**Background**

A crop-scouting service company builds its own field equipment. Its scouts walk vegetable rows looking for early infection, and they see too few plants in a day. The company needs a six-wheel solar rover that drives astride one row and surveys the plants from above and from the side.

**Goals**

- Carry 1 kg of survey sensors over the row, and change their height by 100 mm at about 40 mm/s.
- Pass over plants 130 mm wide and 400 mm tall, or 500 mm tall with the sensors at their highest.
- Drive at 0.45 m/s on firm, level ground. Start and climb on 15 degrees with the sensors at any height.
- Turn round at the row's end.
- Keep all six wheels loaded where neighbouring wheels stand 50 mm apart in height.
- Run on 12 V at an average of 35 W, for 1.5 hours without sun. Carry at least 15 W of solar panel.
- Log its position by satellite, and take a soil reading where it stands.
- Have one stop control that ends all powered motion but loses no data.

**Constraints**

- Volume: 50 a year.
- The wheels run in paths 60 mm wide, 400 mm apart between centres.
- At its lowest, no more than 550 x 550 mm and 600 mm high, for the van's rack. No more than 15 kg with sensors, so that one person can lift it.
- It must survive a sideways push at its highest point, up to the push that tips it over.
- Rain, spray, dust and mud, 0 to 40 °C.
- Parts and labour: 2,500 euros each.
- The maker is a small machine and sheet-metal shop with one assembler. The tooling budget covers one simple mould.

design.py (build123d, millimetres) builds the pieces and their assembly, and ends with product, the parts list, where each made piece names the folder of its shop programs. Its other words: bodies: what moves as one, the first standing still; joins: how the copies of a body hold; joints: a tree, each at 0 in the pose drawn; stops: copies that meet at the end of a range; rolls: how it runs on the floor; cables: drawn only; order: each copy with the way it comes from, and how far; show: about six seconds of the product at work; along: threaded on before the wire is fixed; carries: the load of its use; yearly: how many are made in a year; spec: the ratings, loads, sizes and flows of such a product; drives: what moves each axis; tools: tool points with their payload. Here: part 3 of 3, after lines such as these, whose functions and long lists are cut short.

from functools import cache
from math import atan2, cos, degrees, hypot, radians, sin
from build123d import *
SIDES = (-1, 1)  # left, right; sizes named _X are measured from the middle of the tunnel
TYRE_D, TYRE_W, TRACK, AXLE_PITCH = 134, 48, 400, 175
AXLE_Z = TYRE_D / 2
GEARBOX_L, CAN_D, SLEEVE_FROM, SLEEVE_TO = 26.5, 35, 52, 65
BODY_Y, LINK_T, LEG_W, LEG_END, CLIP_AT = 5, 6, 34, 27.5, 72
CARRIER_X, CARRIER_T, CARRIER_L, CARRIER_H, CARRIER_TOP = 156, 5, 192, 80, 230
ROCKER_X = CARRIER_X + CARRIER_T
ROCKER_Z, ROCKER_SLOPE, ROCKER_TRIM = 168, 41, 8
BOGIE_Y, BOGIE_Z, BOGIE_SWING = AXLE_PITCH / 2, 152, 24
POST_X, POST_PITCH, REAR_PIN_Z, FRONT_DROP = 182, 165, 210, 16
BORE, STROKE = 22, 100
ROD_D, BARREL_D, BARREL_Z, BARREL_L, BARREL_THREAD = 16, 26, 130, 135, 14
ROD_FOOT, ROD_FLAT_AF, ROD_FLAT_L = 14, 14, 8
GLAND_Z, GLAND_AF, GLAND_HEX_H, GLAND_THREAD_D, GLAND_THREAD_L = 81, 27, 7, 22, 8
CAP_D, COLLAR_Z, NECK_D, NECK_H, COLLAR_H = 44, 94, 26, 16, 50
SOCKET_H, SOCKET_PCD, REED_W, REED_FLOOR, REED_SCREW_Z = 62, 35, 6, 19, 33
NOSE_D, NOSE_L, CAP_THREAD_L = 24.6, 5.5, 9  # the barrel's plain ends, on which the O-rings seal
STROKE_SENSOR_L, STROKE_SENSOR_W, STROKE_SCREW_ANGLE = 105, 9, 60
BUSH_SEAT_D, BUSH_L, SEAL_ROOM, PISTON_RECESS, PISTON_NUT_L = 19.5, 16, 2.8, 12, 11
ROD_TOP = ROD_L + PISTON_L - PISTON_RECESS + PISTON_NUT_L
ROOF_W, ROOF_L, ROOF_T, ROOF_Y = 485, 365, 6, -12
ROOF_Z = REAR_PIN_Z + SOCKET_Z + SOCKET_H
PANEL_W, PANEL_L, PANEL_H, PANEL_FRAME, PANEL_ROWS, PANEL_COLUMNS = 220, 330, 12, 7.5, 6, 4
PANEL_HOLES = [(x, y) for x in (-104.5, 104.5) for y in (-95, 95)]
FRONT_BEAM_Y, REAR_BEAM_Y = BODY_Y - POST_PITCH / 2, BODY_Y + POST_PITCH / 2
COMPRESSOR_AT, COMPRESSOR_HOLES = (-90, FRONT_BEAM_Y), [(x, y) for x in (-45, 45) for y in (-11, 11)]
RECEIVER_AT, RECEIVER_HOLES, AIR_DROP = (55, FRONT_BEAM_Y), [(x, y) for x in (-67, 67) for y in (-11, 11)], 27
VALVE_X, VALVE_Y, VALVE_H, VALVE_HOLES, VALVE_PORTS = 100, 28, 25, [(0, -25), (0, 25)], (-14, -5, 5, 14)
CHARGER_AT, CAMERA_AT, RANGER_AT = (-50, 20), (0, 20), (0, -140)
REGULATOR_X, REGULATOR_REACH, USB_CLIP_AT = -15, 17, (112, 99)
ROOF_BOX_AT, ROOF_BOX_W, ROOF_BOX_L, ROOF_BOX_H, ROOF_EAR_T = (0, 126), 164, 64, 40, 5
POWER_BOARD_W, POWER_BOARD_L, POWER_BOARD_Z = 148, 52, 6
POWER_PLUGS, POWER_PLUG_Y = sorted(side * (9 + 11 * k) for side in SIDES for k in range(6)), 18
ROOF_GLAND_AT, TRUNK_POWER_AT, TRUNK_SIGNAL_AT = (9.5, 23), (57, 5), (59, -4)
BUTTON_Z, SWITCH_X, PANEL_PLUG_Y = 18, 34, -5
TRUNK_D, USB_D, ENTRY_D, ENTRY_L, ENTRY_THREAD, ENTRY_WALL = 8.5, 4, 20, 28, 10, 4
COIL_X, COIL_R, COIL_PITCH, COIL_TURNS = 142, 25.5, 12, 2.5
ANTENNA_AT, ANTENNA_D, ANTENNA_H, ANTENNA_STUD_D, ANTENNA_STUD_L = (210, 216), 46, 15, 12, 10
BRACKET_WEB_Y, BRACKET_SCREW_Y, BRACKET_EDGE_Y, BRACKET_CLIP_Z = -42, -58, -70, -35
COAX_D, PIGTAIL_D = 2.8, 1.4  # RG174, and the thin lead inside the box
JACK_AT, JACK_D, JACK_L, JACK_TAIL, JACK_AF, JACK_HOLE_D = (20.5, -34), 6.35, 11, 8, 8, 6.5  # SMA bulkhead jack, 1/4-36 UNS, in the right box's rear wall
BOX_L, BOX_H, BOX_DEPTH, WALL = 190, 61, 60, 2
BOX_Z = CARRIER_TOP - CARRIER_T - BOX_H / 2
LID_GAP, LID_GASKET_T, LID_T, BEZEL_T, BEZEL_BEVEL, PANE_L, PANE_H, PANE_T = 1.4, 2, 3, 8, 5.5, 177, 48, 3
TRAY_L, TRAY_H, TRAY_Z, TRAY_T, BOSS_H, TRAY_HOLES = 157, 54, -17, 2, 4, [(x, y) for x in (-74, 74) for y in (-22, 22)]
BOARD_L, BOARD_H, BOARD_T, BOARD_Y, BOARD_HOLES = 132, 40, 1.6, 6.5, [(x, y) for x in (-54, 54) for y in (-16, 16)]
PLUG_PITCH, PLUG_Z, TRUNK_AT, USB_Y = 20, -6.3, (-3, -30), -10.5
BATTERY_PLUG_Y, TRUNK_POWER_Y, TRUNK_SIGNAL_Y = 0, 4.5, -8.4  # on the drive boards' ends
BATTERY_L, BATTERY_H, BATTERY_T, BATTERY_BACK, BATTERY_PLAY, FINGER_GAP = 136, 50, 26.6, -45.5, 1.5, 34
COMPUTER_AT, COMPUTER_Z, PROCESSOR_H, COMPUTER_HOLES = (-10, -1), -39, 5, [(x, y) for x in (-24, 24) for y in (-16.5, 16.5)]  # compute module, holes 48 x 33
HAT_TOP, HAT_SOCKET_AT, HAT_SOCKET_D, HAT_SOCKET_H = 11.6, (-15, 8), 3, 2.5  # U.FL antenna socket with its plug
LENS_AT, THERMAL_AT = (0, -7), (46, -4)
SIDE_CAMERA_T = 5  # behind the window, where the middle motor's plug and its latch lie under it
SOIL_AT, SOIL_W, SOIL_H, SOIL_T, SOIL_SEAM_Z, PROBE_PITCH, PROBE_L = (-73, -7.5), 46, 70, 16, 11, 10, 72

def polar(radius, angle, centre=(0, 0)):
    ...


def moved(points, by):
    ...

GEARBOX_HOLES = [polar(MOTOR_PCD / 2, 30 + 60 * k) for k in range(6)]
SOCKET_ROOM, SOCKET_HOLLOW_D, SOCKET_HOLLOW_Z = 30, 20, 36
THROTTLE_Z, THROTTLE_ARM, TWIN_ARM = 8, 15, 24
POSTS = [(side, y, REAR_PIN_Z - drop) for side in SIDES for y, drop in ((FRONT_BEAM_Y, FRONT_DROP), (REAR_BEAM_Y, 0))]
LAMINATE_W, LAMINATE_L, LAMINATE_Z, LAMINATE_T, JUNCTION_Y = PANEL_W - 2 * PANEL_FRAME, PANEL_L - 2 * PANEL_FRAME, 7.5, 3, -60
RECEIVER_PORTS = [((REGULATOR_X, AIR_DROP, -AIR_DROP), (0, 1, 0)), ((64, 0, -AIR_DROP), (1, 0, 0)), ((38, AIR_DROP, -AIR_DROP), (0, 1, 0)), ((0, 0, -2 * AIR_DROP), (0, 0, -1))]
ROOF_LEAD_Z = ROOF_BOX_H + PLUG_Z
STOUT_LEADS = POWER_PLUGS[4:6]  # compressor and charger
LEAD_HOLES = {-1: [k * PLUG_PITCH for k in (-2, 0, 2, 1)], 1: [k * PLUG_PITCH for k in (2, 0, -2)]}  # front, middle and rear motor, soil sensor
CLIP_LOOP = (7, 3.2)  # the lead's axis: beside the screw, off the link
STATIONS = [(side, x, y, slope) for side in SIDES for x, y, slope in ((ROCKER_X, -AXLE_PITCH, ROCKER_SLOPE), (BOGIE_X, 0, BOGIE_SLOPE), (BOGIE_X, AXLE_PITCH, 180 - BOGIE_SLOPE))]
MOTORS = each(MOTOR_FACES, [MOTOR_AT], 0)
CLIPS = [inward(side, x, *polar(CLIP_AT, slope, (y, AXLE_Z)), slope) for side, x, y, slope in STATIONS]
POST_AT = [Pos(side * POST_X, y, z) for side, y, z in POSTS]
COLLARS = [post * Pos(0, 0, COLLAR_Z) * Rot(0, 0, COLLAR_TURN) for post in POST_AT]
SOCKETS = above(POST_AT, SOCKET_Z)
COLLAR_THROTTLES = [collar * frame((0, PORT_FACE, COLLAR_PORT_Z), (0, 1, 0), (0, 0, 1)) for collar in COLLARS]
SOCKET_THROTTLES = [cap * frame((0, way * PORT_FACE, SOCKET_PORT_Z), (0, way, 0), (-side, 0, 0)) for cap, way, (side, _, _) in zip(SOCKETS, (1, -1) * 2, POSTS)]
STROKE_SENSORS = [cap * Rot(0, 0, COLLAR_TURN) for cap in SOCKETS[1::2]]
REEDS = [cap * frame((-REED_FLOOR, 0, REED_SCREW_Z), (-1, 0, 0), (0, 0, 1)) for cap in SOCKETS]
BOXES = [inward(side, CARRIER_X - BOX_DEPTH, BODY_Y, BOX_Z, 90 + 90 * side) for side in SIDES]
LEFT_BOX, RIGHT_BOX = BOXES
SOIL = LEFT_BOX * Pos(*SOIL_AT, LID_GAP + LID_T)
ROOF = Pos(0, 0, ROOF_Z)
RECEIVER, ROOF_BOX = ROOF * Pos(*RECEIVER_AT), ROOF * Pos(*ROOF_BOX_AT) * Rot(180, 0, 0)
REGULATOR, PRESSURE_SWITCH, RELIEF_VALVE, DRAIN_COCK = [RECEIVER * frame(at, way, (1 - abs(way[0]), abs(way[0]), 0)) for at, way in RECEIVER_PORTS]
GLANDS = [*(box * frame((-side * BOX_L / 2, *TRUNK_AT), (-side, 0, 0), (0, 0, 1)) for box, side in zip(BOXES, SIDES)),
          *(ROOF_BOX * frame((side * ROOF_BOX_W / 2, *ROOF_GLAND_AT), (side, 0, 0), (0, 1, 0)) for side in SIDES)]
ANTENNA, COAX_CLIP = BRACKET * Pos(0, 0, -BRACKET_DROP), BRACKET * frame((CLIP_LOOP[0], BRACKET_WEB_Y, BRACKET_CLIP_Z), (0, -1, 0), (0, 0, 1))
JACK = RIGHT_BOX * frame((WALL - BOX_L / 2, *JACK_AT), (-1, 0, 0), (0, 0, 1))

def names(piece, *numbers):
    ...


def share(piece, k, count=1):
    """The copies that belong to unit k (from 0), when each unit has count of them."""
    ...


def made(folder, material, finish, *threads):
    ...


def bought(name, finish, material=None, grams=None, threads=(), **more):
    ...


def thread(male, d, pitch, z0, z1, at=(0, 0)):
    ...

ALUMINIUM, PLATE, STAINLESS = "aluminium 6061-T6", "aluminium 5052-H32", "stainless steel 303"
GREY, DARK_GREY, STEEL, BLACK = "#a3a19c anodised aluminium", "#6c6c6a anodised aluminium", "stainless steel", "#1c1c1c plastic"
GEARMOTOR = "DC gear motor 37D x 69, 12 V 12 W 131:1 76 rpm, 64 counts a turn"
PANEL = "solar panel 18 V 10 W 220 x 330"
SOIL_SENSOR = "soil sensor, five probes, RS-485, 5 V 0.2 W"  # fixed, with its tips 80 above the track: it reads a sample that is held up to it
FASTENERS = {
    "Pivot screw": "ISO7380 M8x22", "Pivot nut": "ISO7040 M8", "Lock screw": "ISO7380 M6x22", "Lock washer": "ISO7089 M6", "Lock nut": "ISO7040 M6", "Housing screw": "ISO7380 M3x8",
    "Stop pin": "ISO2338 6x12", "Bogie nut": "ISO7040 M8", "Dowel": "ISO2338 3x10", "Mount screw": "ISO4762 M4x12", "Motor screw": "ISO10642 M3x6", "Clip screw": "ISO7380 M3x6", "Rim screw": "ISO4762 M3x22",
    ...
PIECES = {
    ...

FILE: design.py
    "Fork sleeve": made("fork_sleeve", STAINLESS, STEEL),
    "Clevis standoff": made("clevis_standoff", ALUMINIUM, GREY),
    "Rod": made("rod", "steel C45", "chrome", thread(True, 8, 1.25, -ROD_FOOT, -2.5), thread(True, 8, 1.25, ROD_TOP - PISTON_NUT_L - 2, ROD_TOP)),
    "Piston": made("piston", "acetal (POM)", "white plastic"),
    "Piston cap": made("piston_cap", "acetal (POM)", "white plastic"),
    "Barrel": made("barrel", ALUMINIUM, GREY, thread(True, BARREL_D, 1, NOSE_L, BARREL_THREAD), thread(True, BARREL_D, 1, BARREL_L - BARREL_THREAD, BARREL_L - NOSE_L)),
    "Collar": made("collar", ALUMINIUM, GREY, thread(False, BARREL_D, 1, COLLAR_H - CAP_THREAD_L, COLLAR_H), thread(False, GLAND_THREAD_D, 1, 0, GLAND_THREAD_L)),
    "Guide bush": made("guide_bush", "phosphor bronze", "bronze"),
    "Gland nut": made("gland_nut", ALUMINIUM, GREY, thread(True, GLAND_THREAD_D, 1, COLLAR_Z - GLAND_Z + 2, COLLAR_Z - GLAND_Z + GLAND_THREAD_L - 0.1)),
    "End cushion": made("end_cushion", "rubber NBR", "black rubber"),
    "Front socket": made("front_socket", ALUMINIUM, GREY, thread(False, BARREL_D, 1, 0, CAP_THREAD_L)),
    "Socket": made("socket", ALUMINIUM, GREY, thread(False, BARREL_D, 1, 0, CAP_THREAD_L)),
    "Roof plate": made("roof_plate", PLATE, "#aaa69a anodised aluminium"),
    "Belly pan": made("belly_pan", PLATE, GREY),
    "Antenna bracket": made("antenna_bracket", PLATE, GREY),
    "Roof box": made("roof_box", "PA12", "#e8e6d8 plastic"),
    "Roof gasket": made("roof_gasket", "foam", "black foam"),  # closed-cell EPDM
    "Roof lid": made("roof_lid", PLATE, GREY),
    "Power board": made("power_board", "FR4", "green"),
    "Left box": made("left_box", "PA12", "#e8e6d8 plastic"),
    "Right box": made("right_box", "PA12", "#e8e6d8 plastic"),
    "Tray": made("tray", "PA12", BLACK),
    "Left drive board": made("left_drive_board", "FR4", "green"),
    "Right drive board": made("right_drive_board", "FR4", "green"),
    "Heat plug": made("heat_plug", ALUMINIUM, "aluminium"),
    "Lid gasket": made("lid_gasket", "foam", "black foam"),  # closed-cell EPDM
    "Battery pad": made("battery_pad", "foam", "dark grey foam"),
    "Lid": made("lid", PLATE, "black anodised aluminium"),
    "Bezel": made("bezel", "PA12", "#5a5cae plastic"),
    "Window": made("window", "acrylic", "#303234 clear"),
    **{piece: bought(size, STEEL) for piece, size in FASTENERS.items()},
    "Window screw": bought("ISO7380 M3x16", "blackened steel"),
    "Tab insert": bought("INSERT M4x6", "brass"),
    "Box insert": bought("INSERT M3x6", "brass"),
    "Rim insert": bought("INSERT M3x6", "brass"),
    "Board insert": bought("INSERT M3x4", "brass"),
    "Computer insert": bought("INSERT M2.5x4", "brass"),
    "Bearing outer ring": bought("BEARING 608", "steel"),
    "Bearing inner ring": bought("BEARING 608", "steel"),
    "Wheel bearing outer ring": bought("BEARING 6802", "steel"),
    "Wheel bearing inner ring": bought("BEARING 6802", "steel"),
    "Circlip": bought("circlip DIN 471 15 x 1", STEEL, "stainless spring steel 301", flexible=True),
    "Shim": bought("shim washer 8 x 12 x 1", STEEL, "stainless steel 304"),
    "Gearmotor": bought(GEARMOTOR, "#9a9792 paint", "mild steel S235", 190, [thread(False, 3, 0.5, 0, -4, p) for p in GEARBOX_HOLES]),
    "Encoder sleeve": bought(GEARMOTOR, "#101010 plastic", "ABS", 5),
    "Motor shaft": bought(GEARMOTOR, "steel", "steel C45", 10),
    "Lead clip": bought("nylon P-clip for 4 mm cable", "#6c6c6a plastic", "PA6"),
    "Small lead clip": bought("nylon P-clip for 3 mm cable", "#6c6c6a plastic", "PA6"),
    "Piston bore seal": bought("ORING 8x1.5", "black rubber", "rubber NBR"),
    "Piston seal": bought("ORING 17.5x2.5", "black rubber", "rubber NBR"),
    "Rod seal": bought("ORING 15.7x2", "black rubber", "rubber NBR"),
    "Barrel seal": bought("ORING 24.5x1.5", "black rubber", "rubber NBR"),
    "Wiper": bought("pneumatic lip wiper 16 x 20 x 3", "black rubber", "rubber NBR"),
    "Piston magnet": bought("sintered neodymium ring magnet 20 x 15 x 4, N35", "nickel", "neodymium", 4),
    "Throttle": bought("inlet throttle elbow M5 with free exhaust for 4 mm hose, 10 bar", "nickel", "brass C360", 8, [thread(True, 5, 0.8, 0, -4)]),
    "Twin throttle": bought("inlet and exhaust throttle elbow M5 for 4 mm hose, 10 bar", "nickel", "brass C360", 12, [thread(True, 5, 0.8, 0, -4)]),
    "Stroke sensor": bought("magnetic position sensor for cylinders, 100 mm range, 5 V 0.1 W", BLACK, "PA6", 14),
    "Reed switch": bought("cylinder reed switch 1.5 mT 30 V 0.1 A", BLACK, "PA6", 4),
    "Panel frame": bought(PANEL, "#1e1e1e paint", "aluminium 6063-T6", 170, [thread(False, 4, 0.7, 0, 7, p) for p in PANEL_HOLES]),
    "Panel laminate": bought(PANEL, "#e6e6e0 plastic", "PET", 330),
    "Panel cells": bought(PANEL, "#070a24 plastic", "PET", 70),
    "Compressor": bought("piston compressor 12 V 36 W 6 bar with check valve, unloader, intake filter and sleeved rubber feet", "aluminium", ALUMINIUM, 260),
    "Receiver": bought("air receiver 0.18 l 10 bar", "aluminium", ALUMINIUM, 110,
                       [{"male": False, "d": 10, "pitch": 1, "from": at, "to": tuple(Vector(at) - Vector(way) * 4.5)} for at, way in RECEIVER_PORTS]),
    "Regulator": bought("filter regulator, set to 4 bar", BLACK, "PA6-GF30", 55, [thread(True, 10, 1, 0, -4)]),
    "Pressure switch": bought("pressure switch 5 to 6 bar 30 V 0.5 A", "brass", "brass C360", 20, [thread(True, 10, 1, 0, -4)]),
    "Relief valve": bought("relief valve 7 bar", "brass", "brass C360", 12, [thread(True, 10, 1, 0, -4)]),
    "Drain cock": bought("drain cock M10 x 1, 10 bar", "brass", "brass C360", 12, [thread(True, 10, 1, 0, -4)]),
    "Valve": bought("solenoid valve 5/3 closed centre 12 V 1 W with twin outlets and hand override", "#c8c8c8 plastic", "PA6-GF30", 65),
    "Charger": bought("MPPT solar charge controller 12.6 V 2 A, potted", BLACK, "ABS", 55),
    "Spectral camera": bought("spectral camera, USB, 5 V 1.5 W", BLACK, ALUMINIUM, 80),
    "Range sensor": bought("ultrasonic range sensor 5 V 0.1 W", BLACK, "ABS", 12),

    "Antenna": bought(f"active GNSS patch antenna {ANTENNA_D} x {ANTENNA_H} with M12 stud, 28 dB, 3.3 V 0.04 W, IP67, with 0.9 m of RG174 and sealed SMA plug", BLACK, "ASA", 45,
                      [thread(True, ANTENNA_STUD_D, 1, 0, -ANTENNA_STUD_L)]),
    "Antenna nut": bought("sensor nut M12 x 1", STEEL, "stainless steel 304", 2, [thread(False, ANTENNA_STUD_D, 1, 0, 3)]),
    "Antenna jack": bought("sealed SMA bulkhead jack with 80 mm U.FL pigtail", "nickel", "brass C360", 4, [thread(True, JACK_D, 25.4 / 36, 0, JACK_L)]),
    "Antenna jack nut": bought("SMA panel nut 1/4-36", "nickel", "brass C360", None, [thread(False, JACK_D, 25.4 / 36, 0, 2)]),
    "Stop button": bought("latching stop button 16 mm 30 V 3 A", "#c0281e plastic", "PA6", 15, [thread(True, 16, 1, 0, -10)]),
    "Stop button nut": bought("panel nut M16 x 1", BLACK, "PA6", 1, [thread(False, 16, 1, 0, 3)]),
    "Main switch": bought("sealed rocker switch 21 x 15, 24 V 6 A", BLACK, "PA6", 5),
    "Charging socket": bought("sealed charging socket 5.5 x 2.1 with cap, 30 V 5 A", BLACK, "PA6", 4, [thread(True, 8, 1, 0, -8)]),
    "Charging socket nut": bought("panel nut M8 x 1", "nickel", "brass C360", None, [thread(False, 8, 1, 0, 2)]),
    "Grommet": bought("slide-in rubber grommet for 4 mm cable", "black rubber", "rubber EPDM"),
    "Small grommet": bought("slide-in rubber grommet for 3 mm cable", "black rubber", "rubber EPDM"),
    "Cable gland": bought("cable gland M20 x 1.5 for 6 to 12 mm cable", "#c8c8c8 plastic", "PA6", 9, [thread(True, ENTRY_D, 1.5, 0, -ENTRY_THREAD)]),
    "Cable gland nut": bought("gland lock nut M20 x 1.5", "#c8c8c8 plastic", "PA6", 2, [thread(False, ENTRY_D, 1.5, 0, 5)]),
    "Heat pad": bought("self-adhesive thermal gap pad 15 x 1, 3 W/mK", "grey rubber", "silicone"),
    "Battery": bought("three-cell lithium-ion battery pack 12 V 6 Ah 25 A with protection board and thermistor", "#2850a0 plastic", "PVC", 430),
    "Computer": bought("computer module on a 56 x 41 base board, 5 V 4 W, with RS-485, positioning and tilt hat", "#1d6b3a plastic", "FR4", 50),
    "Soil sensor": bought(SOIL_SENSOR, "#2a2a2a plastic", "ABS", 80),
    "Soil probe": bought(SOIL_SENSOR, STEEL, "stainless steel 316", 3),
    "Side camera": bought(f"board camera 24 x 24 x {SIDE_CAMERA_T}, 5 V 1 W, with M20 barrel", "#101010 plastic", "ABS", 15, [thread(True, 20, 1, 1, 9)]),
    "Lens ring": bought("lens lock ring M20 x 1", "#101010 plastic", ALUMINIUM, 3, [thread(False, 20, 1, 0, 6)]),
    "Thermal sensor": bought("infrared thermometer M12, RS-485, 5 V 0.1 W", STEEL, "stainless steel 304", 15, [thread(True, 12, 1, 0, -10)]),
    "Thermal sensor nut": bought("sensor nut M12 x 1", STEEL, "stainless steel 304", 2, [thread(False, 12, 1, 0, 3)]),
}

HANDS = ("left", "right")
WHEEL_NAMES = [f"{hand} {place} wheel" for hand in HANDS for place in ("front", "middle", "rear")]
MOUNT_NAMES = ["Front motor mount-1", *names("Motor mount", 1, 2), "Front motor mount-2", *names("Motor mount", 3, 4)]
SOCKET_NAMES = [f"{piece}-{n}" for n in (1, 2) for piece in ("Front socket", "Socket")]
BRACKET_DOWEL_NAMES = names("Dowel", 17, 18)
ROOF_INSERTS, ROOF_GROMMET_NAMES = names("Box insert", *range(17, 23)), names("Grommet", 9, 10) + share("Small grommet", 0, 10)


def drive_copies(k):
    return [MOUNT_NAMES[k], *names("Wheel bearing inner ring", k + 1, k + 7), *units(k, ("Dowel", 2), ("Mount screw", 2), "Gearmotor", "Encoder sleeve", ("Motor screw", 4), "Circlip", "Lead clip", "Clip screw")]


def units(k, *pieces):
    return [c for piece in pieces for c in (share(piece, k) if isinstance(piece, str) else share(piece[0], k, piece[1]))]


BODIES = {
    "chassis": ["Left carrier-1", "Right carrier-1"],  # the two side units are joined only through the posts and the roof
    "roof": [*(c for k in range(4) for c in units(k, "Barrel", ("Barrel seal", 2), "Collar", "Guide bush", "Rod seal", "Gland nut", "Wiper", ("End cushion", 2), "Throttle", "Twin throttle", "Reed switch", "Reed screw")),
             *units(0, "Roof plate", ("Socket screw", 16), ("Stroke sensor", 2), ("Stroke sensor screw", 2), ("Panel frame", 2), ("Panel laminate", 2), ("Panel cells", 2), ("Panel screw", 8), "Belly pan", ("Pan screw", 12),
                    "Compressor", "Receiver", "Regulator", "Pressure switch", "Relief valve", "Drain cock", ("Valve", 2), ("Valve screw", 4), "Charger", "Spectral camera", "Range sensor", ("Sensor screw", 6),
                    "Roof box", ("Roof box screw", 4), "Roof gasket", "Roof lid", ("Roof lid screw", 6), ("Air unit screw", 8), "Power board", "Stop button", "Stop button nut", "Main switch", "Charging socket", "Charging socket nut"),
             *units(1, ("Cable gland", 2), ("Cable gland nut", 2)), *units(2, ("Board screw", 4), ("Board insert", 4)), *share("Dowel", 3, 4), *units(6, "Lead clip", "Clip screw"),
             *units(0, "Antenna bracket", ("Bracket screw", 2), "Antenna", "Antenna nut", "Small lead clip"), "Clip screw-8", *BRACKET_DOWEL_NAMES,
             *SOCKET_NAMES, *ROOF_INSERTS, *ROOF_GROMMET_NAMES],
    **{f"{hand} rocker": units(s, "Rocker", "Bearing housing", ("Housing screw", 3), ("Bearing outer ring", 2)) + drive_copies(3 * s) for s, hand in enumerate(HANDS)},
    **{f"{hand} bogie": units(s, "Bogie", "Stop pin", "Bogie pin", "Bogie nut", ("Shim", 2), "Bearing spacer", ("Bearing inner ring", 2)) + drive_copies(3 * s + 1) + drive_copies(3 * s + 2) for s, hand in enumerate(HANDS)},
    **{wheel: [*units(k + 6, "Rim half", "Wheel bearing outer ring"), *units(k, "Rim half", "Wheel bearing outer ring", "Motor shaft", "Wheel adapter", "Tyre", "Tyre insert", ("Rim screw", 4), ("Rim insert", 4), "Hub cap")]
       for k, wheel in enumerate(WHEEL_NAMES)},
}
LEG_OF = [f"{hand} {link}" for hand in HANDS for link in ("rocker", "bogie", "bogie")]

JOINTS = [
    {"name": "lift", "type": "slide", "on": "chassis", "moves": "roof", "at": [-POST_X, REAR_BEAM_Y, REAR_PIN_Z + BARREL_Z], "axis": [0, 0, 1], "range": [0, STROKE]},
    # Nothing but the roof joins the sides, so there is no differential: the rockers are trimmed with the rover on blocks, and clamped
    *({"name": f"{hand} rocker", "type": "hinge", "on": "chassis", "moves": f"{hand} rocker", "at": [side * (ROCKER_X + LINK_T / 2), BODY_Y, ROCKER_Z], "axis": [1, 0, 0], "range": [-ROCKER_TRIM, ROCKER_TRIM],
       "lifted": True, "holds_by": [f"Rocker-{s + 1}", f"{hand.title()} carrier-1"]} for s, (side, hand) in enumerate(zip(SIDES, HANDS))),
    *({"name": f"{hand} bogie", "type": "hinge", "on": f"{hand} rocker", "moves": f"{hand} bogie", "at": [side * (ROCKER_X + LINK_T / 2), BOGIE_Y, BOGIE_Z], "axis": [1, 0, 0], "range": [-BOGIE_SWING, BOGIE_SWING],
       "holds_by": "load"} for side, hand in zip(SIDES, HANDS)),
    *({"name": wheel, "type": "hinge", "on": leg, "moves": wheel, "at": [side * x, y, AXLE_Z], "axis": [1, 0, 0]} for wheel, leg, (side, x, y, _) in zip(WHEEL_NAMES, LEG_OF, STATIONS)),
]

# Threads that have no nylon-insert nut take medium thread locker, which is not listed as a join
JOINS = [
    *([f"Bearing outer ring-{k + 1}", f"Bearing housing-{k // 2 + 1}", "press"] for k in range(4)),
    *([f"Stop pin-{n}", f"Bogie-{n}", "press"] for n in (1, 2)),
    *([f"Guide bush-{n}", f"Collar-{n}", "press"] for n in range(1, 5)),
    *([f"Tyre-{k % 6 + 1}", f"Rim half-{k + 1}", "glue"] for k in range(12)),
    *([f"Wheel bearing outer ring-{n}", f"Rim half-{n}", "press"] for n in range(1, 13)),
    *([dowel, mount, "press"] for k, mount in enumerate(MOUNT_NAMES) for dowel in share("Dowel", k, 2)),
    *([dowel, cap, "press"] for dowel, cap in zip(share("Dowel", 3, 4), SOCKET_NAMES)),
    *([dowel, "Roof plate-1", "press"] for dowel in BRACKET_DOWEL_NAMES),
    *([f"End cushion-{n}", cap, "glue"] for n, cap in enumerate(share("Collar", 0, 4) + SOCKET_NAMES, 1)),
    # The inserts are knurled and melted in
    *([insert, f"{hand.title()} box-1", "press"] for s, hand in enumerate(HANDS) for insert in share("Tab insert", s, 4) + share("Box insert", s, 4) + share("Box insert", s + 2, 4)),
    *([insert, "Right box-1", "press"] for insert in share("Computer insert", 0, 4)),
    *([insert, "Roof box-1", "press"] for insert in ROOF_INSERTS),
    *([insert, f"Rim half-{k + 1}", "press"] for k in range(6) for insert in share("Rim insert", k, 4)),
    *([insert, seat, "press"] for k, seat in enumerate(("Tray-1", "Tray-2", "Roof box-1")) for insert in share("Board insert", k, 4)),
    *([f"Panel {layer}-{n}", f"Panel laminate-{n}", "glue"] for layer in ("cells", "frame") for n in (1, 2)),
    *([pad, "Left box-1", "glue"] for pad in share("Battery pad", 0, 2)),
    *([pad, "Heat plug-1", "glue"] for pad in share("Heat pad", 0, 2)),
    ["Heat plug-1", "Right box-1", "glue"],  # bedded in silicone
    ["Window-1", "Bezel-1", "glue"],  # bedded in silicone
    ["Main switch-1", "Roof box-1", "snap"],
]


# ---- order of assembly

UP, DOWN, FRONT, REAR = (0, 0, 1), (0, 0, -1), (0, -1, 0), (0, 1, 0)


def put(what, way=None, travel=40):
    return {"put": [what] if isinstance(what, str) else what, **({"from": list(way), "travel": travel} if way else {})}


def group(name, *steps):
    return {"group": name, "steps": list(steps)}


def toward(place, way):
    """A direction of a piece, in the product's frame."""
    return tuple(round(v, 5) for v in (place * Pos(*way)).position - place.position)


def wheel_steps(k):
    n, out, into = k + 1, (STATIONS[k][0], 0, 0), (-STATIONS[k][0], 0, 0)
    bearing = lambda half: units(half, "Wheel bearing outer ring", "Wheel bearing inner ring")
    return [group(f"inner half {n}", put(f"Rim half-{n}"), put(share("Rim insert", k, 4), into), put(bearing(k), into)),
            group(f"outer half {n}", put(f"Rim half-{n + 6}"), put(bearing(k + 6), out)),
            group(f"wheel {n}", put(f"Tyre-{n}"), put(f"Tyre insert-{n}", out), put(f"@inner half {n}", into), put(f"@outer half {n}", out)),
            put(f"@wheel {n}", out, 60), put(f"Circlip-{n}", out), put(f"Wheel adapter-{n}", out), put(f"Hub cap-{n}", out), put(share("Rim screw", k, 4), out)]


def drive_steps(k):
    n, out, into = k + 1, (STATIONS[k][0], 0, 0), (-STATIONS[k][0], 0, 0)
    return [group(f"mount {n}", put(MOUNT_NAMES[k]), put(share("Dowel", k, 2), out)), put(f"@mount {n}", into, 60), put(share("Mount screw", k, 2), into),
            put(units(k, "Gearmotor", "Encoder sleeve", "Motor shaft"), into, 60), put(share("Motor screw", k, 4), out), put(f"Lead clip-{n}", into), put(f"Clip screw-{n}", into)]


def post_steps(k):
    n, side, rear = k + 1, POSTS[k][0], k % 2
    sensor = [put(f"Stroke sensor-{k // 2 + 1}", DOWN), put(f"Stroke sensor screw-{k // 2 + 1}", DOWN, 110)] if rear else []
    return [group(f"head {n}", put(f"Collar-{n}"), put(f"Guide bush-{n}", DOWN), put(f"Rod seal-{n}", DOWN), put(f"Gland nut-{n}", DOWN), put(f"Wiper-{n}", DOWN), put(f"End cushion-{n}", UP),
                  put(f"Barrel seal-{n}", UP), put(f"Throttle-{n}", toward(COLLARS[k], REAR))),
            group(f"cap {n}", put(SOCKET_NAMES[k]), put(f"Dowel-{n + 12}", UP), put(f"End cushion-{n + 4}", DOWN), put(f"Barrel seal-{n + 4}", DOWN), put(f"Twin throttle-{n}", FRONT if rear else REAR),
                  put(f"Reed switch-{n}", (-1, 0, 0)), put(f"Reed screw-{n}", (-1, 0, 0)), *sensor),
            group(f"post {n}", put(f"Rod-{n}"), put(f"@head {n}", UP, 210), put(f"Piston bore seal-{n}", UP), put(f"Piston-{n}", UP, 60), put(f"Piston magnet-{n}", UP), put(f"Piston cap-{n}", UP), put(f"Piston nut-{n}", UP),
                  put(f"Piston seal-{n}", UP), put(f"Barrel-{n}", UP, 160), put(f"@cap {n}", UP, 130), put(f"Clevis-{n}", DOWN), put(f"Fork sleeve-{n}", DOWN)),
            *([put(f"Clevis standoff-{n}", (side, 0, 0))] if side < 0 else []),
            put(f"@post {n}", (side, 0, 0), 60), put(f"{HANDS[k // 2].title()} clevis pin-{k % 2 + 1}", (side, 0, 0), 70), put(f"Clevis nut-{n}", (-side, 0, 0), 20)]


def box_steps(s):
    n, into, box = s + 1, (-SIDES[s], 0, 0), f"{HANDS[s].title()} box-1"
    inside = ([put(share("Computer insert", 0, 4), into, 50), {"put": ["Antenna jack-1"], "path": [[0, -40, 0], [-50, 0, 0]]}, put("Antenna jack nut-1", REAR),
               put("Heat plug-1", into, 60), put("Heat pad-1", (1, 0, 0)), put("Heat pad-2", into, 50), put("Computer-1", into, 50), put(share("Computer screw", 0, 4), into, 50)]
              if s else [put(share("Battery pad", 0, 2), into, 50), put("Battery-1", into, 50)])
    cover = ([group("window", put("Window-1"), put("Side camera-1", (1, 0, 0)), put("Lens ring-1", into), put("Thermal sensor-1", into), put("Thermal sensor nut-1", (1, 0, 0)), put("Bezel-1", (1, 0, 0))),
              put("@window", into), put(share("Window screw", 0, 4), into)] if s else
             [put("Lid-1", into), put(share("Lid screw", 0, 2), into), put(["Soil sensor-1", *share("Soil probe", 0, 5)], into), put(share("Soil sensor screw", 0, 2), into)])
    return [group(f"box {n}", put(box), put(share("Tab insert", s, 4), UP), put(share("Box insert", s, 4) + share("Box insert", s + 2, 4), into),
                  put(f"Cable gland-{n}", REAR), put(f"Cable gland nut-{n}", FRONT, 7), *inside,
                  group(f"tray {n}", put(f"Tray-{n}"), put(share("Board insert", s, 4), into)), put(f"@tray {n}", into), put(share("Tray screw", s, 4), into), put(f"{HANDS[s].title()} drive board-1", into),
                  put(share("Board screw", s, 4), into), put(share("Grommet", s, 4), into), put(f"Lid gasket-{n}", into), *cover),
            put(f"@box {n}", into, 50), put(share("Tab screw", s, 4), UP)]


def side_steps(s):
    n, out, into = s + 1, (SIDES[s], 0, 0), (-SIDES[s], 0, 0)
    return [put(f"Rocker-{n}"),
            group(f"bearings {n}", put(f"Bearing housing-{n}"), put(names("Bearing outer ring", 2 * n - 1) + names("Bearing inner ring", 2 * n - 1), out), put(f"Bearing spacer-{n}", into),
                  put(names("Bearing outer ring", 2 * n) + names("Bearing inner ring", 2 * n), into)),
            put(f"@bearings {n}", into), put(share("Housing screw", s, 3), into), put(f"Shim-{2 * n - 1}", out), put(f"Bogie-{n}", out), put(f"Bogie pin-{n}", out, 50),
            put(f"Shim-{2 * n}", into), put(f"Bogie nut-{n}", into), put(f"Stop pin-{n}", out),
            *(step for k in range(3 * s, 3 * n) for step in drive_steps(k)),
            put(f"{HANDS[s].title()} carrier-1", into), put(f"Pivot screw-{n}", out), put(f"Pivot nut-{n}", into), put(f"Lock washer-{n}", out), put(f"Lock screw-{n}", out), put(f"Lock nut-{n}", into),
            *(step for k in range(3 * s, 3 * n) for step in wheel_steps(k)), *post_steps(2 * s), *post_steps(2 * s + 1), *box_steps(s)]


ORDER = [
    group("left side", *side_steps(0)), put("@left side"),
    group("right side", *side_steps(1)), put("@right side", (1, 0, 0), 100),
    group("air supply", put("Receiver-1"), put("Regulator-1", REAR), put("Pressure switch-1", (1, 0, 0)), put("Relief valve-1", REAR), put("Drain cock-1", DOWN)),
    group("roof box", put("Roof box-1"), put(share("Board insert", 2, 4) + ROOF_INSERTS, DOWN, 50), put("Power board-1", DOWN, 50), put(share("Board screw", 2, 4), DOWN, 50),
          put(["Stop button nut-1", "Charging socket nut-1", *share("Cable gland nut", 1, 2)], DOWN),  # a spanner holds each against the wall while its part is screwed in
          put(["Stop button-1", "Main switch-1", "Charging socket-1"], REAR), *(put(f"Cable gland-{n}", (side, 0, 0)) for n, side in zip((3, 4), SIDES))),
    group("antenna", put("Antenna bracket-1"), put("Antenna-1", UP, 70), put("Antenna nut-1", DOWN), put("Small lead clip-1", FRONT), put("Clip screw-8", FRONT)),
    group("roof", put("Roof plate-1"), put(BRACKET_DOWEL_NAMES, DOWN), put("Compressor-1", DOWN), put("@air supply", DOWN), put("@roof box", DOWN), put(share("Roof box screw", 0, 4) + share("Air unit screw", 0, 8), DOWN, 60),
          put(names("Valve", 1, 2), DOWN), put(share("Valve screw", 0, 4), DOWN), put(["Charger-1", "Spectral camera-1", "Range sensor-1"], DOWN), put(share("Sensor screw", 0, 6), DOWN, 60),
          put("Lead clip-7", DOWN), put("Clip screw-7", DOWN), put("@antenna", DOWN), put(share("Bracket screw", 0, 2), DOWN, 70)),
    put("@roof", UP, 100), put(share("Socket screw", 0, 16), UP),
    *(put(units(k, "Panel frame", "Panel laminate", "Panel cells"), UP) for k in (0, 1)), put(share("Panel screw", 0, 8), DOWN),
    put(ROOF_GROMMET_NAMES, DOWN), put("Roof gasket-1", DOWN), put("Roof lid-1", DOWN), put(share("Roof lid screw", 0, 6), DOWN), put("Belly pan-1", DOWN, 80), put(share("Pan screw", 0, 12), DOWN, 80),
]


# ---- cables and hoses
# Battery, 12 V, 12 A running and 23 A for seconds: 2.5 mm2 leads -> XT60 (30 A) on the left drive board. Pulling this plug isolates the rover.
# VB, 13.6 A at most: the battery through a 15 A fuse -> left trunk -> power board -> right trunk -> right drive board, by XT30 plugs (15 A, 30 for a minute).
# The solar charger (2 A) and the charging socket (12.6 V 2 A from a mains charger) feed VB through a 3 A fuse each.
# VL, 12 V 1 A: VB through a 2 A fuse and the main switch -> a 5 V 3 A converter on each of the three boards (computer, cameras, sensors, encoders).
# STOP: VL through the stop button -> the coil of a 20 A relay on each board. Each controller reads STOP and its VM, and so finds a welded contact.
# VM of each drive board, 9.6 A at most: 10 A fuse -> relay -> bridges U1 to U3 (3.2 A each) -> Micro-Fit plugs (5.5 A) -> a six-core lead to each motor and its encoder.
# A relay that has dropped puts 1 ohm across its VM, and the motors brake: on 15 degrees the rover creeps at 0.13 m/s. It is parked on the level.
# VM of the power board: relay -> 5 A fuse -> compressor (3 A, Q1, VH plug of 10 A), and 1 A fuse -> valves (Q2 to Q5).
# A trunk has two cores of 1.5 mm2 (VB, ground) and four of 0.25 (VL, STOP, RS-485 pair); its XT30 and PH plugs pass the glands one after the other.
# Reed switches, stroke sensors, pressure switch, range sensor (the crop's height): inputs of the power board's controller. Sockets of different voltage differ in family or pins.
# Soil sensor, thermal sensor and the three boards share one RS-485 bus with the computer. The spectral camera has a screened, coiled USB lead of its own, tied to the right trunk.
# Antenna, 3.3 V 12 mA from the positioning hat, on the coax's core and screen: RG174, tied along the outside of the right trunk's coil -> SMA jack in the right box -> pigtail -> U.FL socket on the hat.
# Air: compressor -> receiver, 5 to 6 bar -> regulator, 4 bar -> one valve a side -> the throttles of that side's two cylinders.
# All air is throttled on its way in, and the rod side exhausts freely, so no room rises over 4 bar. The sockets' exhaust throttles hold the roof back on its way down.
# A lift needs 1.2 bar under the sockets and 0.4 l of free air, which leaves 2.8 bar or more in the receiver; the valves shut at the height that the stroke sensors read.
# For service the drain cock empties the receiver of water and air, and the valves' hand overrides then vent the cylinders.

WORLD, LEAD, HOSE = Pos(), "#303030 rubber", "#b4b8bc plastic"
RIGHT, LEFT = (1, 0, 0), (-1, 0, 0)
PLUG_IN = 5  # how far a plug goes into its socket
LOWER_PLUGS, END_PLUGS = BOARD_Y - BOARD_H / 2 + PLUG_IN, BOARD_L / 2 - PLUG_IN


def through(body, place, *stations):
    return [[body, [round(v, 2) for v in (place * Pos(*at)).position], toward(place, Vector(way).normalized())] for at, way in stations]


def cable(d, *runs, finish=LEAD):
    return {"d": d, "finish": finish, "through": [point for run in runs for point in run]}


def up_to_plug(s, x):
    """Through a grommet in a box's floor to the drive board's lower edge; REAR is up in a box's own frame."""
    return through("chassis", BOXES[s], ((x, -BOX_H / 2 - 2, PLUG_Z), REAR), ((x, LOWER_PLUGS, PLUG_Z), REAR))


def motor_lead(k):
    across, off = CLIP_LOOP
    return cable(4, through(LEG_OF[k], MOTORS[k], ((CAN_D / 2 + 0.2, 0, -(SLEEVE_FROM + SLEEVE_TO) / 2), RIGHT)),
                 through(LEG_OF[k], CLIPS[k], ((-4, across, off), RIGHT), ((4, across, off), RIGHT), ((19, across, off + 15), UP)), up_to_plug(k // 3, LEAD_HOLES[STATIONS[k][0]][k % 3]))


ROOF_GLAND_Y, ON_POWER_BOARD = ROOF_BOX_AT[1] - ROOF_GLAND_AT[0], POWER_BOARD_Z + BOARD_T + 3
COIL_Y, TAIL_X, TAIL_Y = ROOF_GLAND_Y + COIL_R, CARRIER_X - BOX_DEPTH - TRUNK_AT[1], BODY_Y + BOX_L / 2 + ENTRY_L + COIL_R


def coil(side, radius, pitch, turns, top):
    """Upward, by quarter turns, to the front of its axis; the lower half stays with the chassis as the roof rises."""
    points = []
    for k in range(round(4 * turns), -1, -1):
        (x, y), (dx, dy) = polar(radius, 90 * k - 90, (COIL_X, COIL_Y)), polar(radius * 6.3, 90 * k - 180)
        points += through("chassis" if k > 2 * turns else "roof", ROOF, ((side * x, y, top - pitch * k / 4), (side * dx, dy, pitch)))
    return points


def trunk(s):
    side = SIDES[s]
    return cable(TRUNK_D, through("chassis", GLANDS[s], ((0, 0, -ENTRY_WALL), UP), ((0, 0, ENTRY_L), UP)),
                 through("chassis", WORLD, ((side * TAIL_X, TAIL_Y, BOX_Z + TRUNK_AT[0] + COIL_R), UP), ((side * (TAIL_X - 10), COIL_Y + COIL_R, ROOF_Z - 84), UP)),
                 coil(side, COIL_R, COIL_PITCH, COIL_TURNS, -ROOF_GLAND_AT[1]), through("roof", GLANDS[s + 2], ((0, 0, ENTRY_L), DOWN), ((0, 0, -ENTRY_WALL), DOWN)))


def trunk_cores(s):
    """From the glands to the sockets: plus, ground and the four thin cores."""
    side, rear, (y, z), cores = SIDES[s], -SIDES[s], TRUNK_AT, []
    for d, (dy, dz), plug_y, (x, board_y) in ((2.8, (2.4, -1.4), TRUNK_POWER_Y + 2.5, polar(2.5, 90, TRUNK_POWER_AT)), (2.8, (0, 1.6), TRUNK_POWER_Y - 2.5, polar(2.5, -90, TRUNK_POWER_AT)),
                                              (3, (-2.4, -1.4), TRUNK_SIGNAL_Y, TRUNK_SIGNAL_AT)):
        cores += [cable(d, through("chassis", BOXES[s], ((rear * (BOX_L / 2 - ENTRY_WALL), y + dy, z + dz), (-rear, 0, 0)), ((rear * 81, (y + dy + BOARD_Y + plug_y) / 2, TRAY_Z - 1), (0, (BOARD_Y + plug_y - y - dy) / 16, 1)),
                                   ((rear * 71, BOARD_Y + plug_y, PLUG_Z), (-rear, 0, 0)), ((rear * END_PLUGS, BOARD_Y + plug_y, PLUG_Z), (-rear, 0, 0)))),
                  cable(d, through("roof", ROOF_BOX, *(((side * (ROOF_BOX_W / 2 - inside), ROOF_GLAND_AT[0] + dy, ROOF_GLAND_AT[1] + dz), (-side, 0, 0)) for inside in (ENTRY_WALL, ENTRY_THREAD)), ((side * x, board_y, ON_POWER_BOARD), DOWN)))]
    return cores


def usb_lead():
    (x, y), (across, off), socket_at = USB_CLIP_AT, CLIP_LOOP, (COMPUTER_AT[0] - 30, COMPUTER_AT[1] - 5, COMPUTER_Z + 5)
    return cable(USB_D, through("chassis", RIGHT_BOX, (socket_at, LEFT), ((-58, -19, -19), (-0.8, -0.3, 1)), ((-76, -13, PLUG_Z), (-1, 0.4, 0)), ((-BOX_L / 2 + 6, USB_Y, PLUG_Z), LEFT), ((-BOX_L / 2 - 20, USB_Y, PLUG_Z), LEFT)),
                 through("chassis", WORLD, ((TAIL_X - 5, TAIL_Y - 5, BOX_Z + 40), UP), ((TAIL_X - 10, COIL_Y + 17, ROOF_Z - 130), UP), ((COIL_X - 12, COIL_Y + 12, ROOF_Z - 66), UP)),
                 coil(1, 3 * USB_D, 8, 4.5, -14), through("roof", ROOF, ((COIL_X - 14, 111, -8), FRONT), ((x + 4, y - across, -off), LEFT), ((x - 4, y - across, -off), LEFT), ((76, 82, -9), LEFT), ((36, 66, -12), (-1, -0.8, -0.2)), ((10, 38, -22), FRONT)))


def antenna_lead():
    """Up the right trunk and two turns round its coil, then down the bracket's web and through a drip loop into the stud."""
    across, off = CLIP_LOOP
    radius, loop = COIL_R + (TRUNK_D + COAX_D) / 2, (off - BRACKET_WEB_Y) / 2
    return cable(COAX_D, through("chassis", JACK, ((0, 0, JACK_L), UP)),
                 through("chassis", WORLD, ((TAIL_X + 6, TAIL_Y - 3, BOX_Z + 60), UP), ((TAIL_X + 1, COIL_Y + COIL_R - 2, ROOF_Z - 180), (-0.1, 0.15, 1)), ((TAIL_X - 10, COIL_Y + radius, ROOF_Z - 84), UP)),
                 coil(1, radius, COIL_PITCH, COIL_TURNS, -ROOF_GLAND_AT[1])[:-2], through("roof", COAX_CLIP, ((24, across + 20, off), FRONT), ((4, across, off), LEFT), ((-4, across, off), LEFT)),
                 through("roof", ANTENNA, ((0, -2 * loop, -ANTENNA_STUD_L), DOWN), ((0, -loop, -ANTENNA_STUD_L - loop), REAR), ((0, 0, -ANTENNA_STUD_L), UP)))


def pigtail():
    x, y = moved([HAT_SOCKET_AT], COMPUTER_AT)[0]
    return cable(PIGTAIL_D, through("chassis", JACK, ((0, 0, -JACK_TAIL), DOWN)), through("chassis", RIGHT_BOX, ((x - HAT_SOCKET_D / 2, y, COMPUTER_Z + HAT_TOP + HAT_SOCKET_H - PIGTAIL_D / 2), RIGHT)))


def to_power_board(k, *stations):
    """Through the k-th grommet from the left."""
    x, wall = POWER_PLUGS[k], ROOF_BOX_L / 2
    return cable(4 if x in STOUT_LEADS else 3, through("roof", ROOF, *stations),
                 through("roof", ROOF_BOX, ((x, wall + 2, ROOF_LEAD_Z), FRONT), ((x, wall - 2, ROOF_LEAD_Z), FRONT), ((x, POWER_PLUG_Y, ROOF_LEAD_Z - 12), DOWN), ((x, POWER_PLUG_Y, ON_POWER_BOARD), DOWN)))


def reed_lead(k):
    side, y, _ = POSTS[k]
    x, top, rear, into = side * POST_X - REED_FLOOR - 2, (REEDS[k] * Pos(5, 0, 0)).position.Z - ROOF_Z, k % 2, (-side, 0, 0)
    turn, level = -1 if rear else 1, top + 11
    way = [((x, y, top), UP)]
    if side < 0:  # round the socket's waist
        way += [((x + 1, y + turn * 11, level), (0.3, turn, 0)), ((x + 21, y + turn * 20, level), into)]
    if rear:
        way += [((side * 148, 81, level), into), ((side * 72, 78, -26), (-side, 0, -0.4))]
    else:
        way += [((side * 148, -62, level), (-side, 0.7, 0)), ((side * 126, -20, -44), REAR), ((side * 110, 30, -44), (-side, 1, 0)), ((side * 42, 64, -ROOF_LEAD_Z), REAR)]
    return to_power_board((2, 1, 9, 10)[k], *way)


def stroke_lead(s):
    side = SIDES[s]
    into, start = (-side, 0, 0), (STROKE_SENSORS[s] * Pos(-side * STROKE_SENSOR_W / 2, BARREL_D / 2 + 5, -14)).position
    return to_power_board(11 * s, ((start.X, start.Y, start.Z - ROOF_Z), toward(STROKE_SENSORS[s], into)), *([((168, 107, -72), (-1, -0.5, 0.4))] if s else []),
                          ((side * 140, 86, -44), (-side, -0.2, 0.5)), ((side * 76, 82, -ROOF_LEAD_Z), into))


def hoses(k):
    side, y, _ = POSTS[k]
    rear, into = k % 2, (-side, 0, 0)
    port = lambda n: through("roof", ROOF, ((side * (VALVE_X + 17), VALVE_Y + VALVE_PORTS[n], -VALVE_H / 2), into))
    mouth = lambda elbow, arm: through("roof", elbow, ((arm, 0, THROTTLE_Z), RIGHT))
    rise = (COLLAR_THROTTLES[k] * Pos(THROTTLE_ARM, 0, THROTTLE_Z)).position
    if rear:
        cap = port(3)
        collar = through("roof", ROOF, ((rise.X, rise.Y, -125), UP), *([((176, 112, -92), (-1, -0.4, 0.6))] if side > 0 else []), ((side * 154, 84, -70), (-side * 0.2, -1, 0.6)),
                         ((side * 146, 44, -46), (0, -1, 1))) + port(2)
    else:
        cap = through("roof", ROOF, ((side * 142, -28, -42), (0, 1, 0.5)), ((side * 136, -4, -18), (-side * 0.3, 1, 0.3))) + port(0)
        collar = through("roof", ROOF, ((rise.X, rise.Y, -120), UP), ((side * 166, -24, -72), (-side * 0.3, 0.8, 1)), ((side * 145, 8, -20), (-side * 0.4, 1, 0.4))) + port(1)
    return [cable(4, mouth(SOCKET_THROTTLES[k], TWIN_ARM), cap, finish=HOSE), cable(4, mouth(COLLAR_THROTTLES[k], THROTTLE_ARM), collar, finish=HOSE)]


REGULATOR_Y, JUNCTION = FRONT_BEAM_Y + AIR_DROP + REGULATOR_REACH, (PANEL_W / 2, ROOF_Y + JUNCTION_Y + 12, ROOF_T + 3.5)
CABLES = [
    *(motor_lead(k) for k in range(6)),
    *(trunk(s) for s in (0, 1)),
    *(core for s in (0, 1) for core in trunk_cores(s)),
    usb_lead(),
    antenna_lead(),
    pigtail(),
    *(cable(3.4, through("chassis", LEFT_BOX, ((-BATTERY_L / 2, y, -33), LEFT), ((-78, y, -33), LEFT), ((-90, y, -19), UP), ((-78, y, PLUG_Z + 1), RIGHT), ((PLUG_IN - END_PLUGS, y, PLUG_Z + 1), RIGHT)))
      for y in (BOARD_Y + BATTERY_PLUG_Y + pole * 3.6 for pole in SIDES)),  # battery minus and plus, 2.5 mm2
    cable(4, through("chassis", SOIL, ((SOIL_W / 2, -29, SOIL_T / 2), RIGHT)), through("chassis", LEFT_BOX, ((-22, -45, 12), (1, -0.3, 0)), ((5, -48, 0), (1, 0, -0.5))), up_to_plug(0, PLUG_PITCH)),
    *(cable(d, through("chassis", RIGHT_BOX, ((x - PLUG_PITCH, LOWER_PLUGS, PLUG_Z), FRONT), ((x - PLUG_PITCH, -14.5, PLUG_Z), FRONT), ((x - PLUG_PITCH, -23, -17.5), DOWN), ((x - PLUG_PITCH, -18, COMPUTER_Z + 7), DOWN)))
      for d, x in ((1.8, -3.5), (1.8, -1.5), (2.2, 3))),  # 5 V, ground, data
    cable(2.5, through("chassis", RIGHT_BOX, ((-8, LENS_AT[1] - 9, LID_GAP + BEZEL_T - PANE_T - SIDE_CAMERA_T - 0.6), (0, -0.9, -1)), ((-8, -23, -15), DOWN), ((-8, -18, COMPUTER_Z + 7), DOWN))),
    cable(2.5, through("chassis", RIGHT_BOX, ((THERMAL_AT[0], THERMAL_AT[1] - 6, 1), FRONT), ((32, -25.5, -1), LEFT), ((PLUG_PITCH, -14.5, PLUG_Z), REAR), ((PLUG_PITCH, LOWER_PLUGS, PLUG_Z), REAR))),
    cable(3, through("roof", ROOF, ((-JUNCTION[0], *JUNCTION[1:]), REAR), ((-95, -46, 9.5), RIGHT), ((-62, -28, -9), REAR), ((-62, -10, -9), REAR))),
    cable(3, through("roof", ROOF, (JUNCTION, REAR), ((95, -46, 9.5), LEFT), ((60, -46, -6), LEFT), ((-22, -46, -6), LEFT), ((-38, -28, -9), REAR), ((-38, -10, -9), REAR))),
    *(reed_lead(k) for k in range(4)),
    *(stroke_lead(s) for s in (0, 1)),
    *(to_power_board(k, ((side * (VALVE_X - 9), VALVE_Y + 30, -20), (-side, 0, 0)), ((side * 56, 58, -24), (-side, 0, -0.2))) for k, side in zip((3, 8), SIDES)),
    to_power_board(4, ((-100, FRONT_BEAM_Y + 18, -24), REAR), ((-80, -38, -36), (1, 0.6, -0.2)), ((-36, 20, -38), (0.3, 1, 0)), ((POWER_PLUGS[4], 64, -ROOF_LEAD_Z), REAR)),  # compressor
    to_power_board(5, ((-38, 50, -10), REAR)),  # charger
    to_power_board(6, ((-7, RANGER_AT[1] + 15, -8), REAR), ((-22, -96, -8), REAR), ((-28, -62, -12), REAR), ((-12, -22, -38), (1, 1, 0)), ((24, 8, -38), REAR), ((24, 36, -38), REAR), ((POWER_PLUGS[6], 68, -ROOF_LEAD_Z), REAR)),  # range sensor
    to_power_board(7, ((135, FRONT_BEAM_Y + 7, -AIR_DROP), REAR), ((112, -40, -42), (-1, 0.6, 0)), ((70, -5, -40), (-0.6, 1, 0)), ((POWER_PLUGS[7], 68, -ROOF_LEAD_Z), REAR)),  # pressure switch
    *(cable(1.6, through("roof", ROOF_BOX, ((x + 2 * pole, deep - ROOF_BOX_L / 2, BUTTON_Z), REAR), ((x + pole, PANEL_PLUG_Y, ON_POWER_BOARD), DOWN)))
      for x, deep in ((0, 22), (SWITCH_X, 17.1), (-SWITCH_X, 13)) for pole in SIDES),  # stop button, main switch, charging socket
    cable(4, through("roof", ROOF, ((COMPRESSOR_AT[0] + 46, FRONT_BEAM_Y, -AIR_DROP), RIGHT), ((RECEIVER_AT[0] - 70, FRONT_BEAM_Y, -AIR_DROP), RIGHT)), finish=HOSE),
    *(cable(4, through("roof", ROOF, ((RECEIVER_AT[0] + REGULATOR_X + side * 21, REGULATOR_Y, -AIR_DROP), (side, 0, 0)), ((side * (VALVE_X - 18), REGULATOR_Y, -VALVE_H / 2 - 3), (side, 0, 0.3)),
                       ((side * VALVE_X, VALVE_Y - 43, -VALVE_H / 2), REAR)), finish=HOSE) for side in SIDES),
    *(hose for k in range(4) for hose in hoses(k)),
]


def air(bar, inlet, outlet):
    return {"of": "air", "bar": bar, "in": list(inlet.position), "out": list(outlet.position), "bore": 2}


FLOWS = [air(6, RECEIVER * Pos(-68, 0, -AIR_DROP), REGULATOR * Pos(19, 0, REGULATOR_REACH)),
         air(4, SOCKET_THROTTLES[1] * Pos(TWIN_ARM - 2, 0, THROTTLE_Z), SOCKETS[1] * Pos(0, 0, SOCKET_ROOM - 2)),
         air(4, COLLAR_THROTTLES[1] * Pos(THROTTLE_ARM - 2, 0, THROTTLE_Z), POST_AT[1] * Pos(BORE / 2 - 1, 0, BARREL_Z + STROKE / 2))]

product = {
    "name": "Six-wheel solar straddle rover with pneumatic roof lift",
    "yearly": 50,
    "pieces": PIECES,
    "bodies": BODIES,
    "joins": JOINS,
    "joints": JOINTS,
    "stops": [*({"joint": f"{hand} bogie", "at": end * BOGIE_SWING, "between": [f"Stop pin-{s + 1}", f"Rocker-{s + 1}"]} for s, hand in enumerate(HANDS) for end in SIDES),
              *({"joint": f"{hand} rocker", "at": end * ROCKER_TRIM, "between": [f"Lock screw-{s + 1}", f"Rocker-{s + 1}"]} for s, hand in enumerate(HANDS) for end in SIDES),
              {"joint": "lift", "at": 0, "between": ["Piston cap-2", "End cushion-6"]}, {"joint": "lift", "at": STROKE, "between": ["Piston-2", "End cushion-2"]}],
    # Wheels: 131:1, 76 rpm unloaded, 1 N m at 1.4 A, 2.4 at the bridges' limit of 3.2 A. The controllers ramp the voltage over 3 s, so that it starts raised on 15 degrees without tipping.
    "drives": [*({"joint": wheel, "by": [f"Gearmotor-{k + 1}", f"Motor shaft-{k + 1}"], "rated": 1.0, "peak": 2.4, "speed": 456, "brake": False} for k, wheel in enumerate(WHEEL_NAMES)),
               {"joint": "lift", "by": ["Rod-2", "Barrel-2"], "rated": 280, "peak": 600, "speed": 40, "brake": False}],
    "tools": [{"on": "Spectral camera-1", "at": [*CAMERA_AT, ROOF_Z - 48], "payload_kg": 1}],
    "rolls": {"along": [0, -1, 0], "wheels": [[wheel, f"Tyre-{k + 1}"] for k, wheel in enumerate(WHEEL_NAMES)]},
    "cables": CABLES,
    "order": ORDER,
    "show": [{"move": {"roll": 250, "lift": STROKE}, "seconds": 2.5}, {"move": {"roll": 350, "left bogie": -8, "right bogie": -8}, "seconds": 0.5},
             {"move": {"roll": 470, "left bogie": 8, "right bogie": 8}, "seconds": 0.6}, {"move": {"roll": 550, "left bogie": 0, "right bogie": 0}, "seconds": 0.5}, {"move": {"lift": 0}, "seconds": 2.5}],
    "carries": [{"on": ["Roof plate-1"], "newtons": 10}],
    "spec": {"grams": 11000,
             "volts": 12, "watts": 35, "size": [ROOF_W, 2 * AXLE_PITCH + TYRE_D, ROOF_Z + ROOF_T + PANEL_H], "flows": FLOWS, "loads": [{"in": "Barrel-2", "bar": 6}]},
}
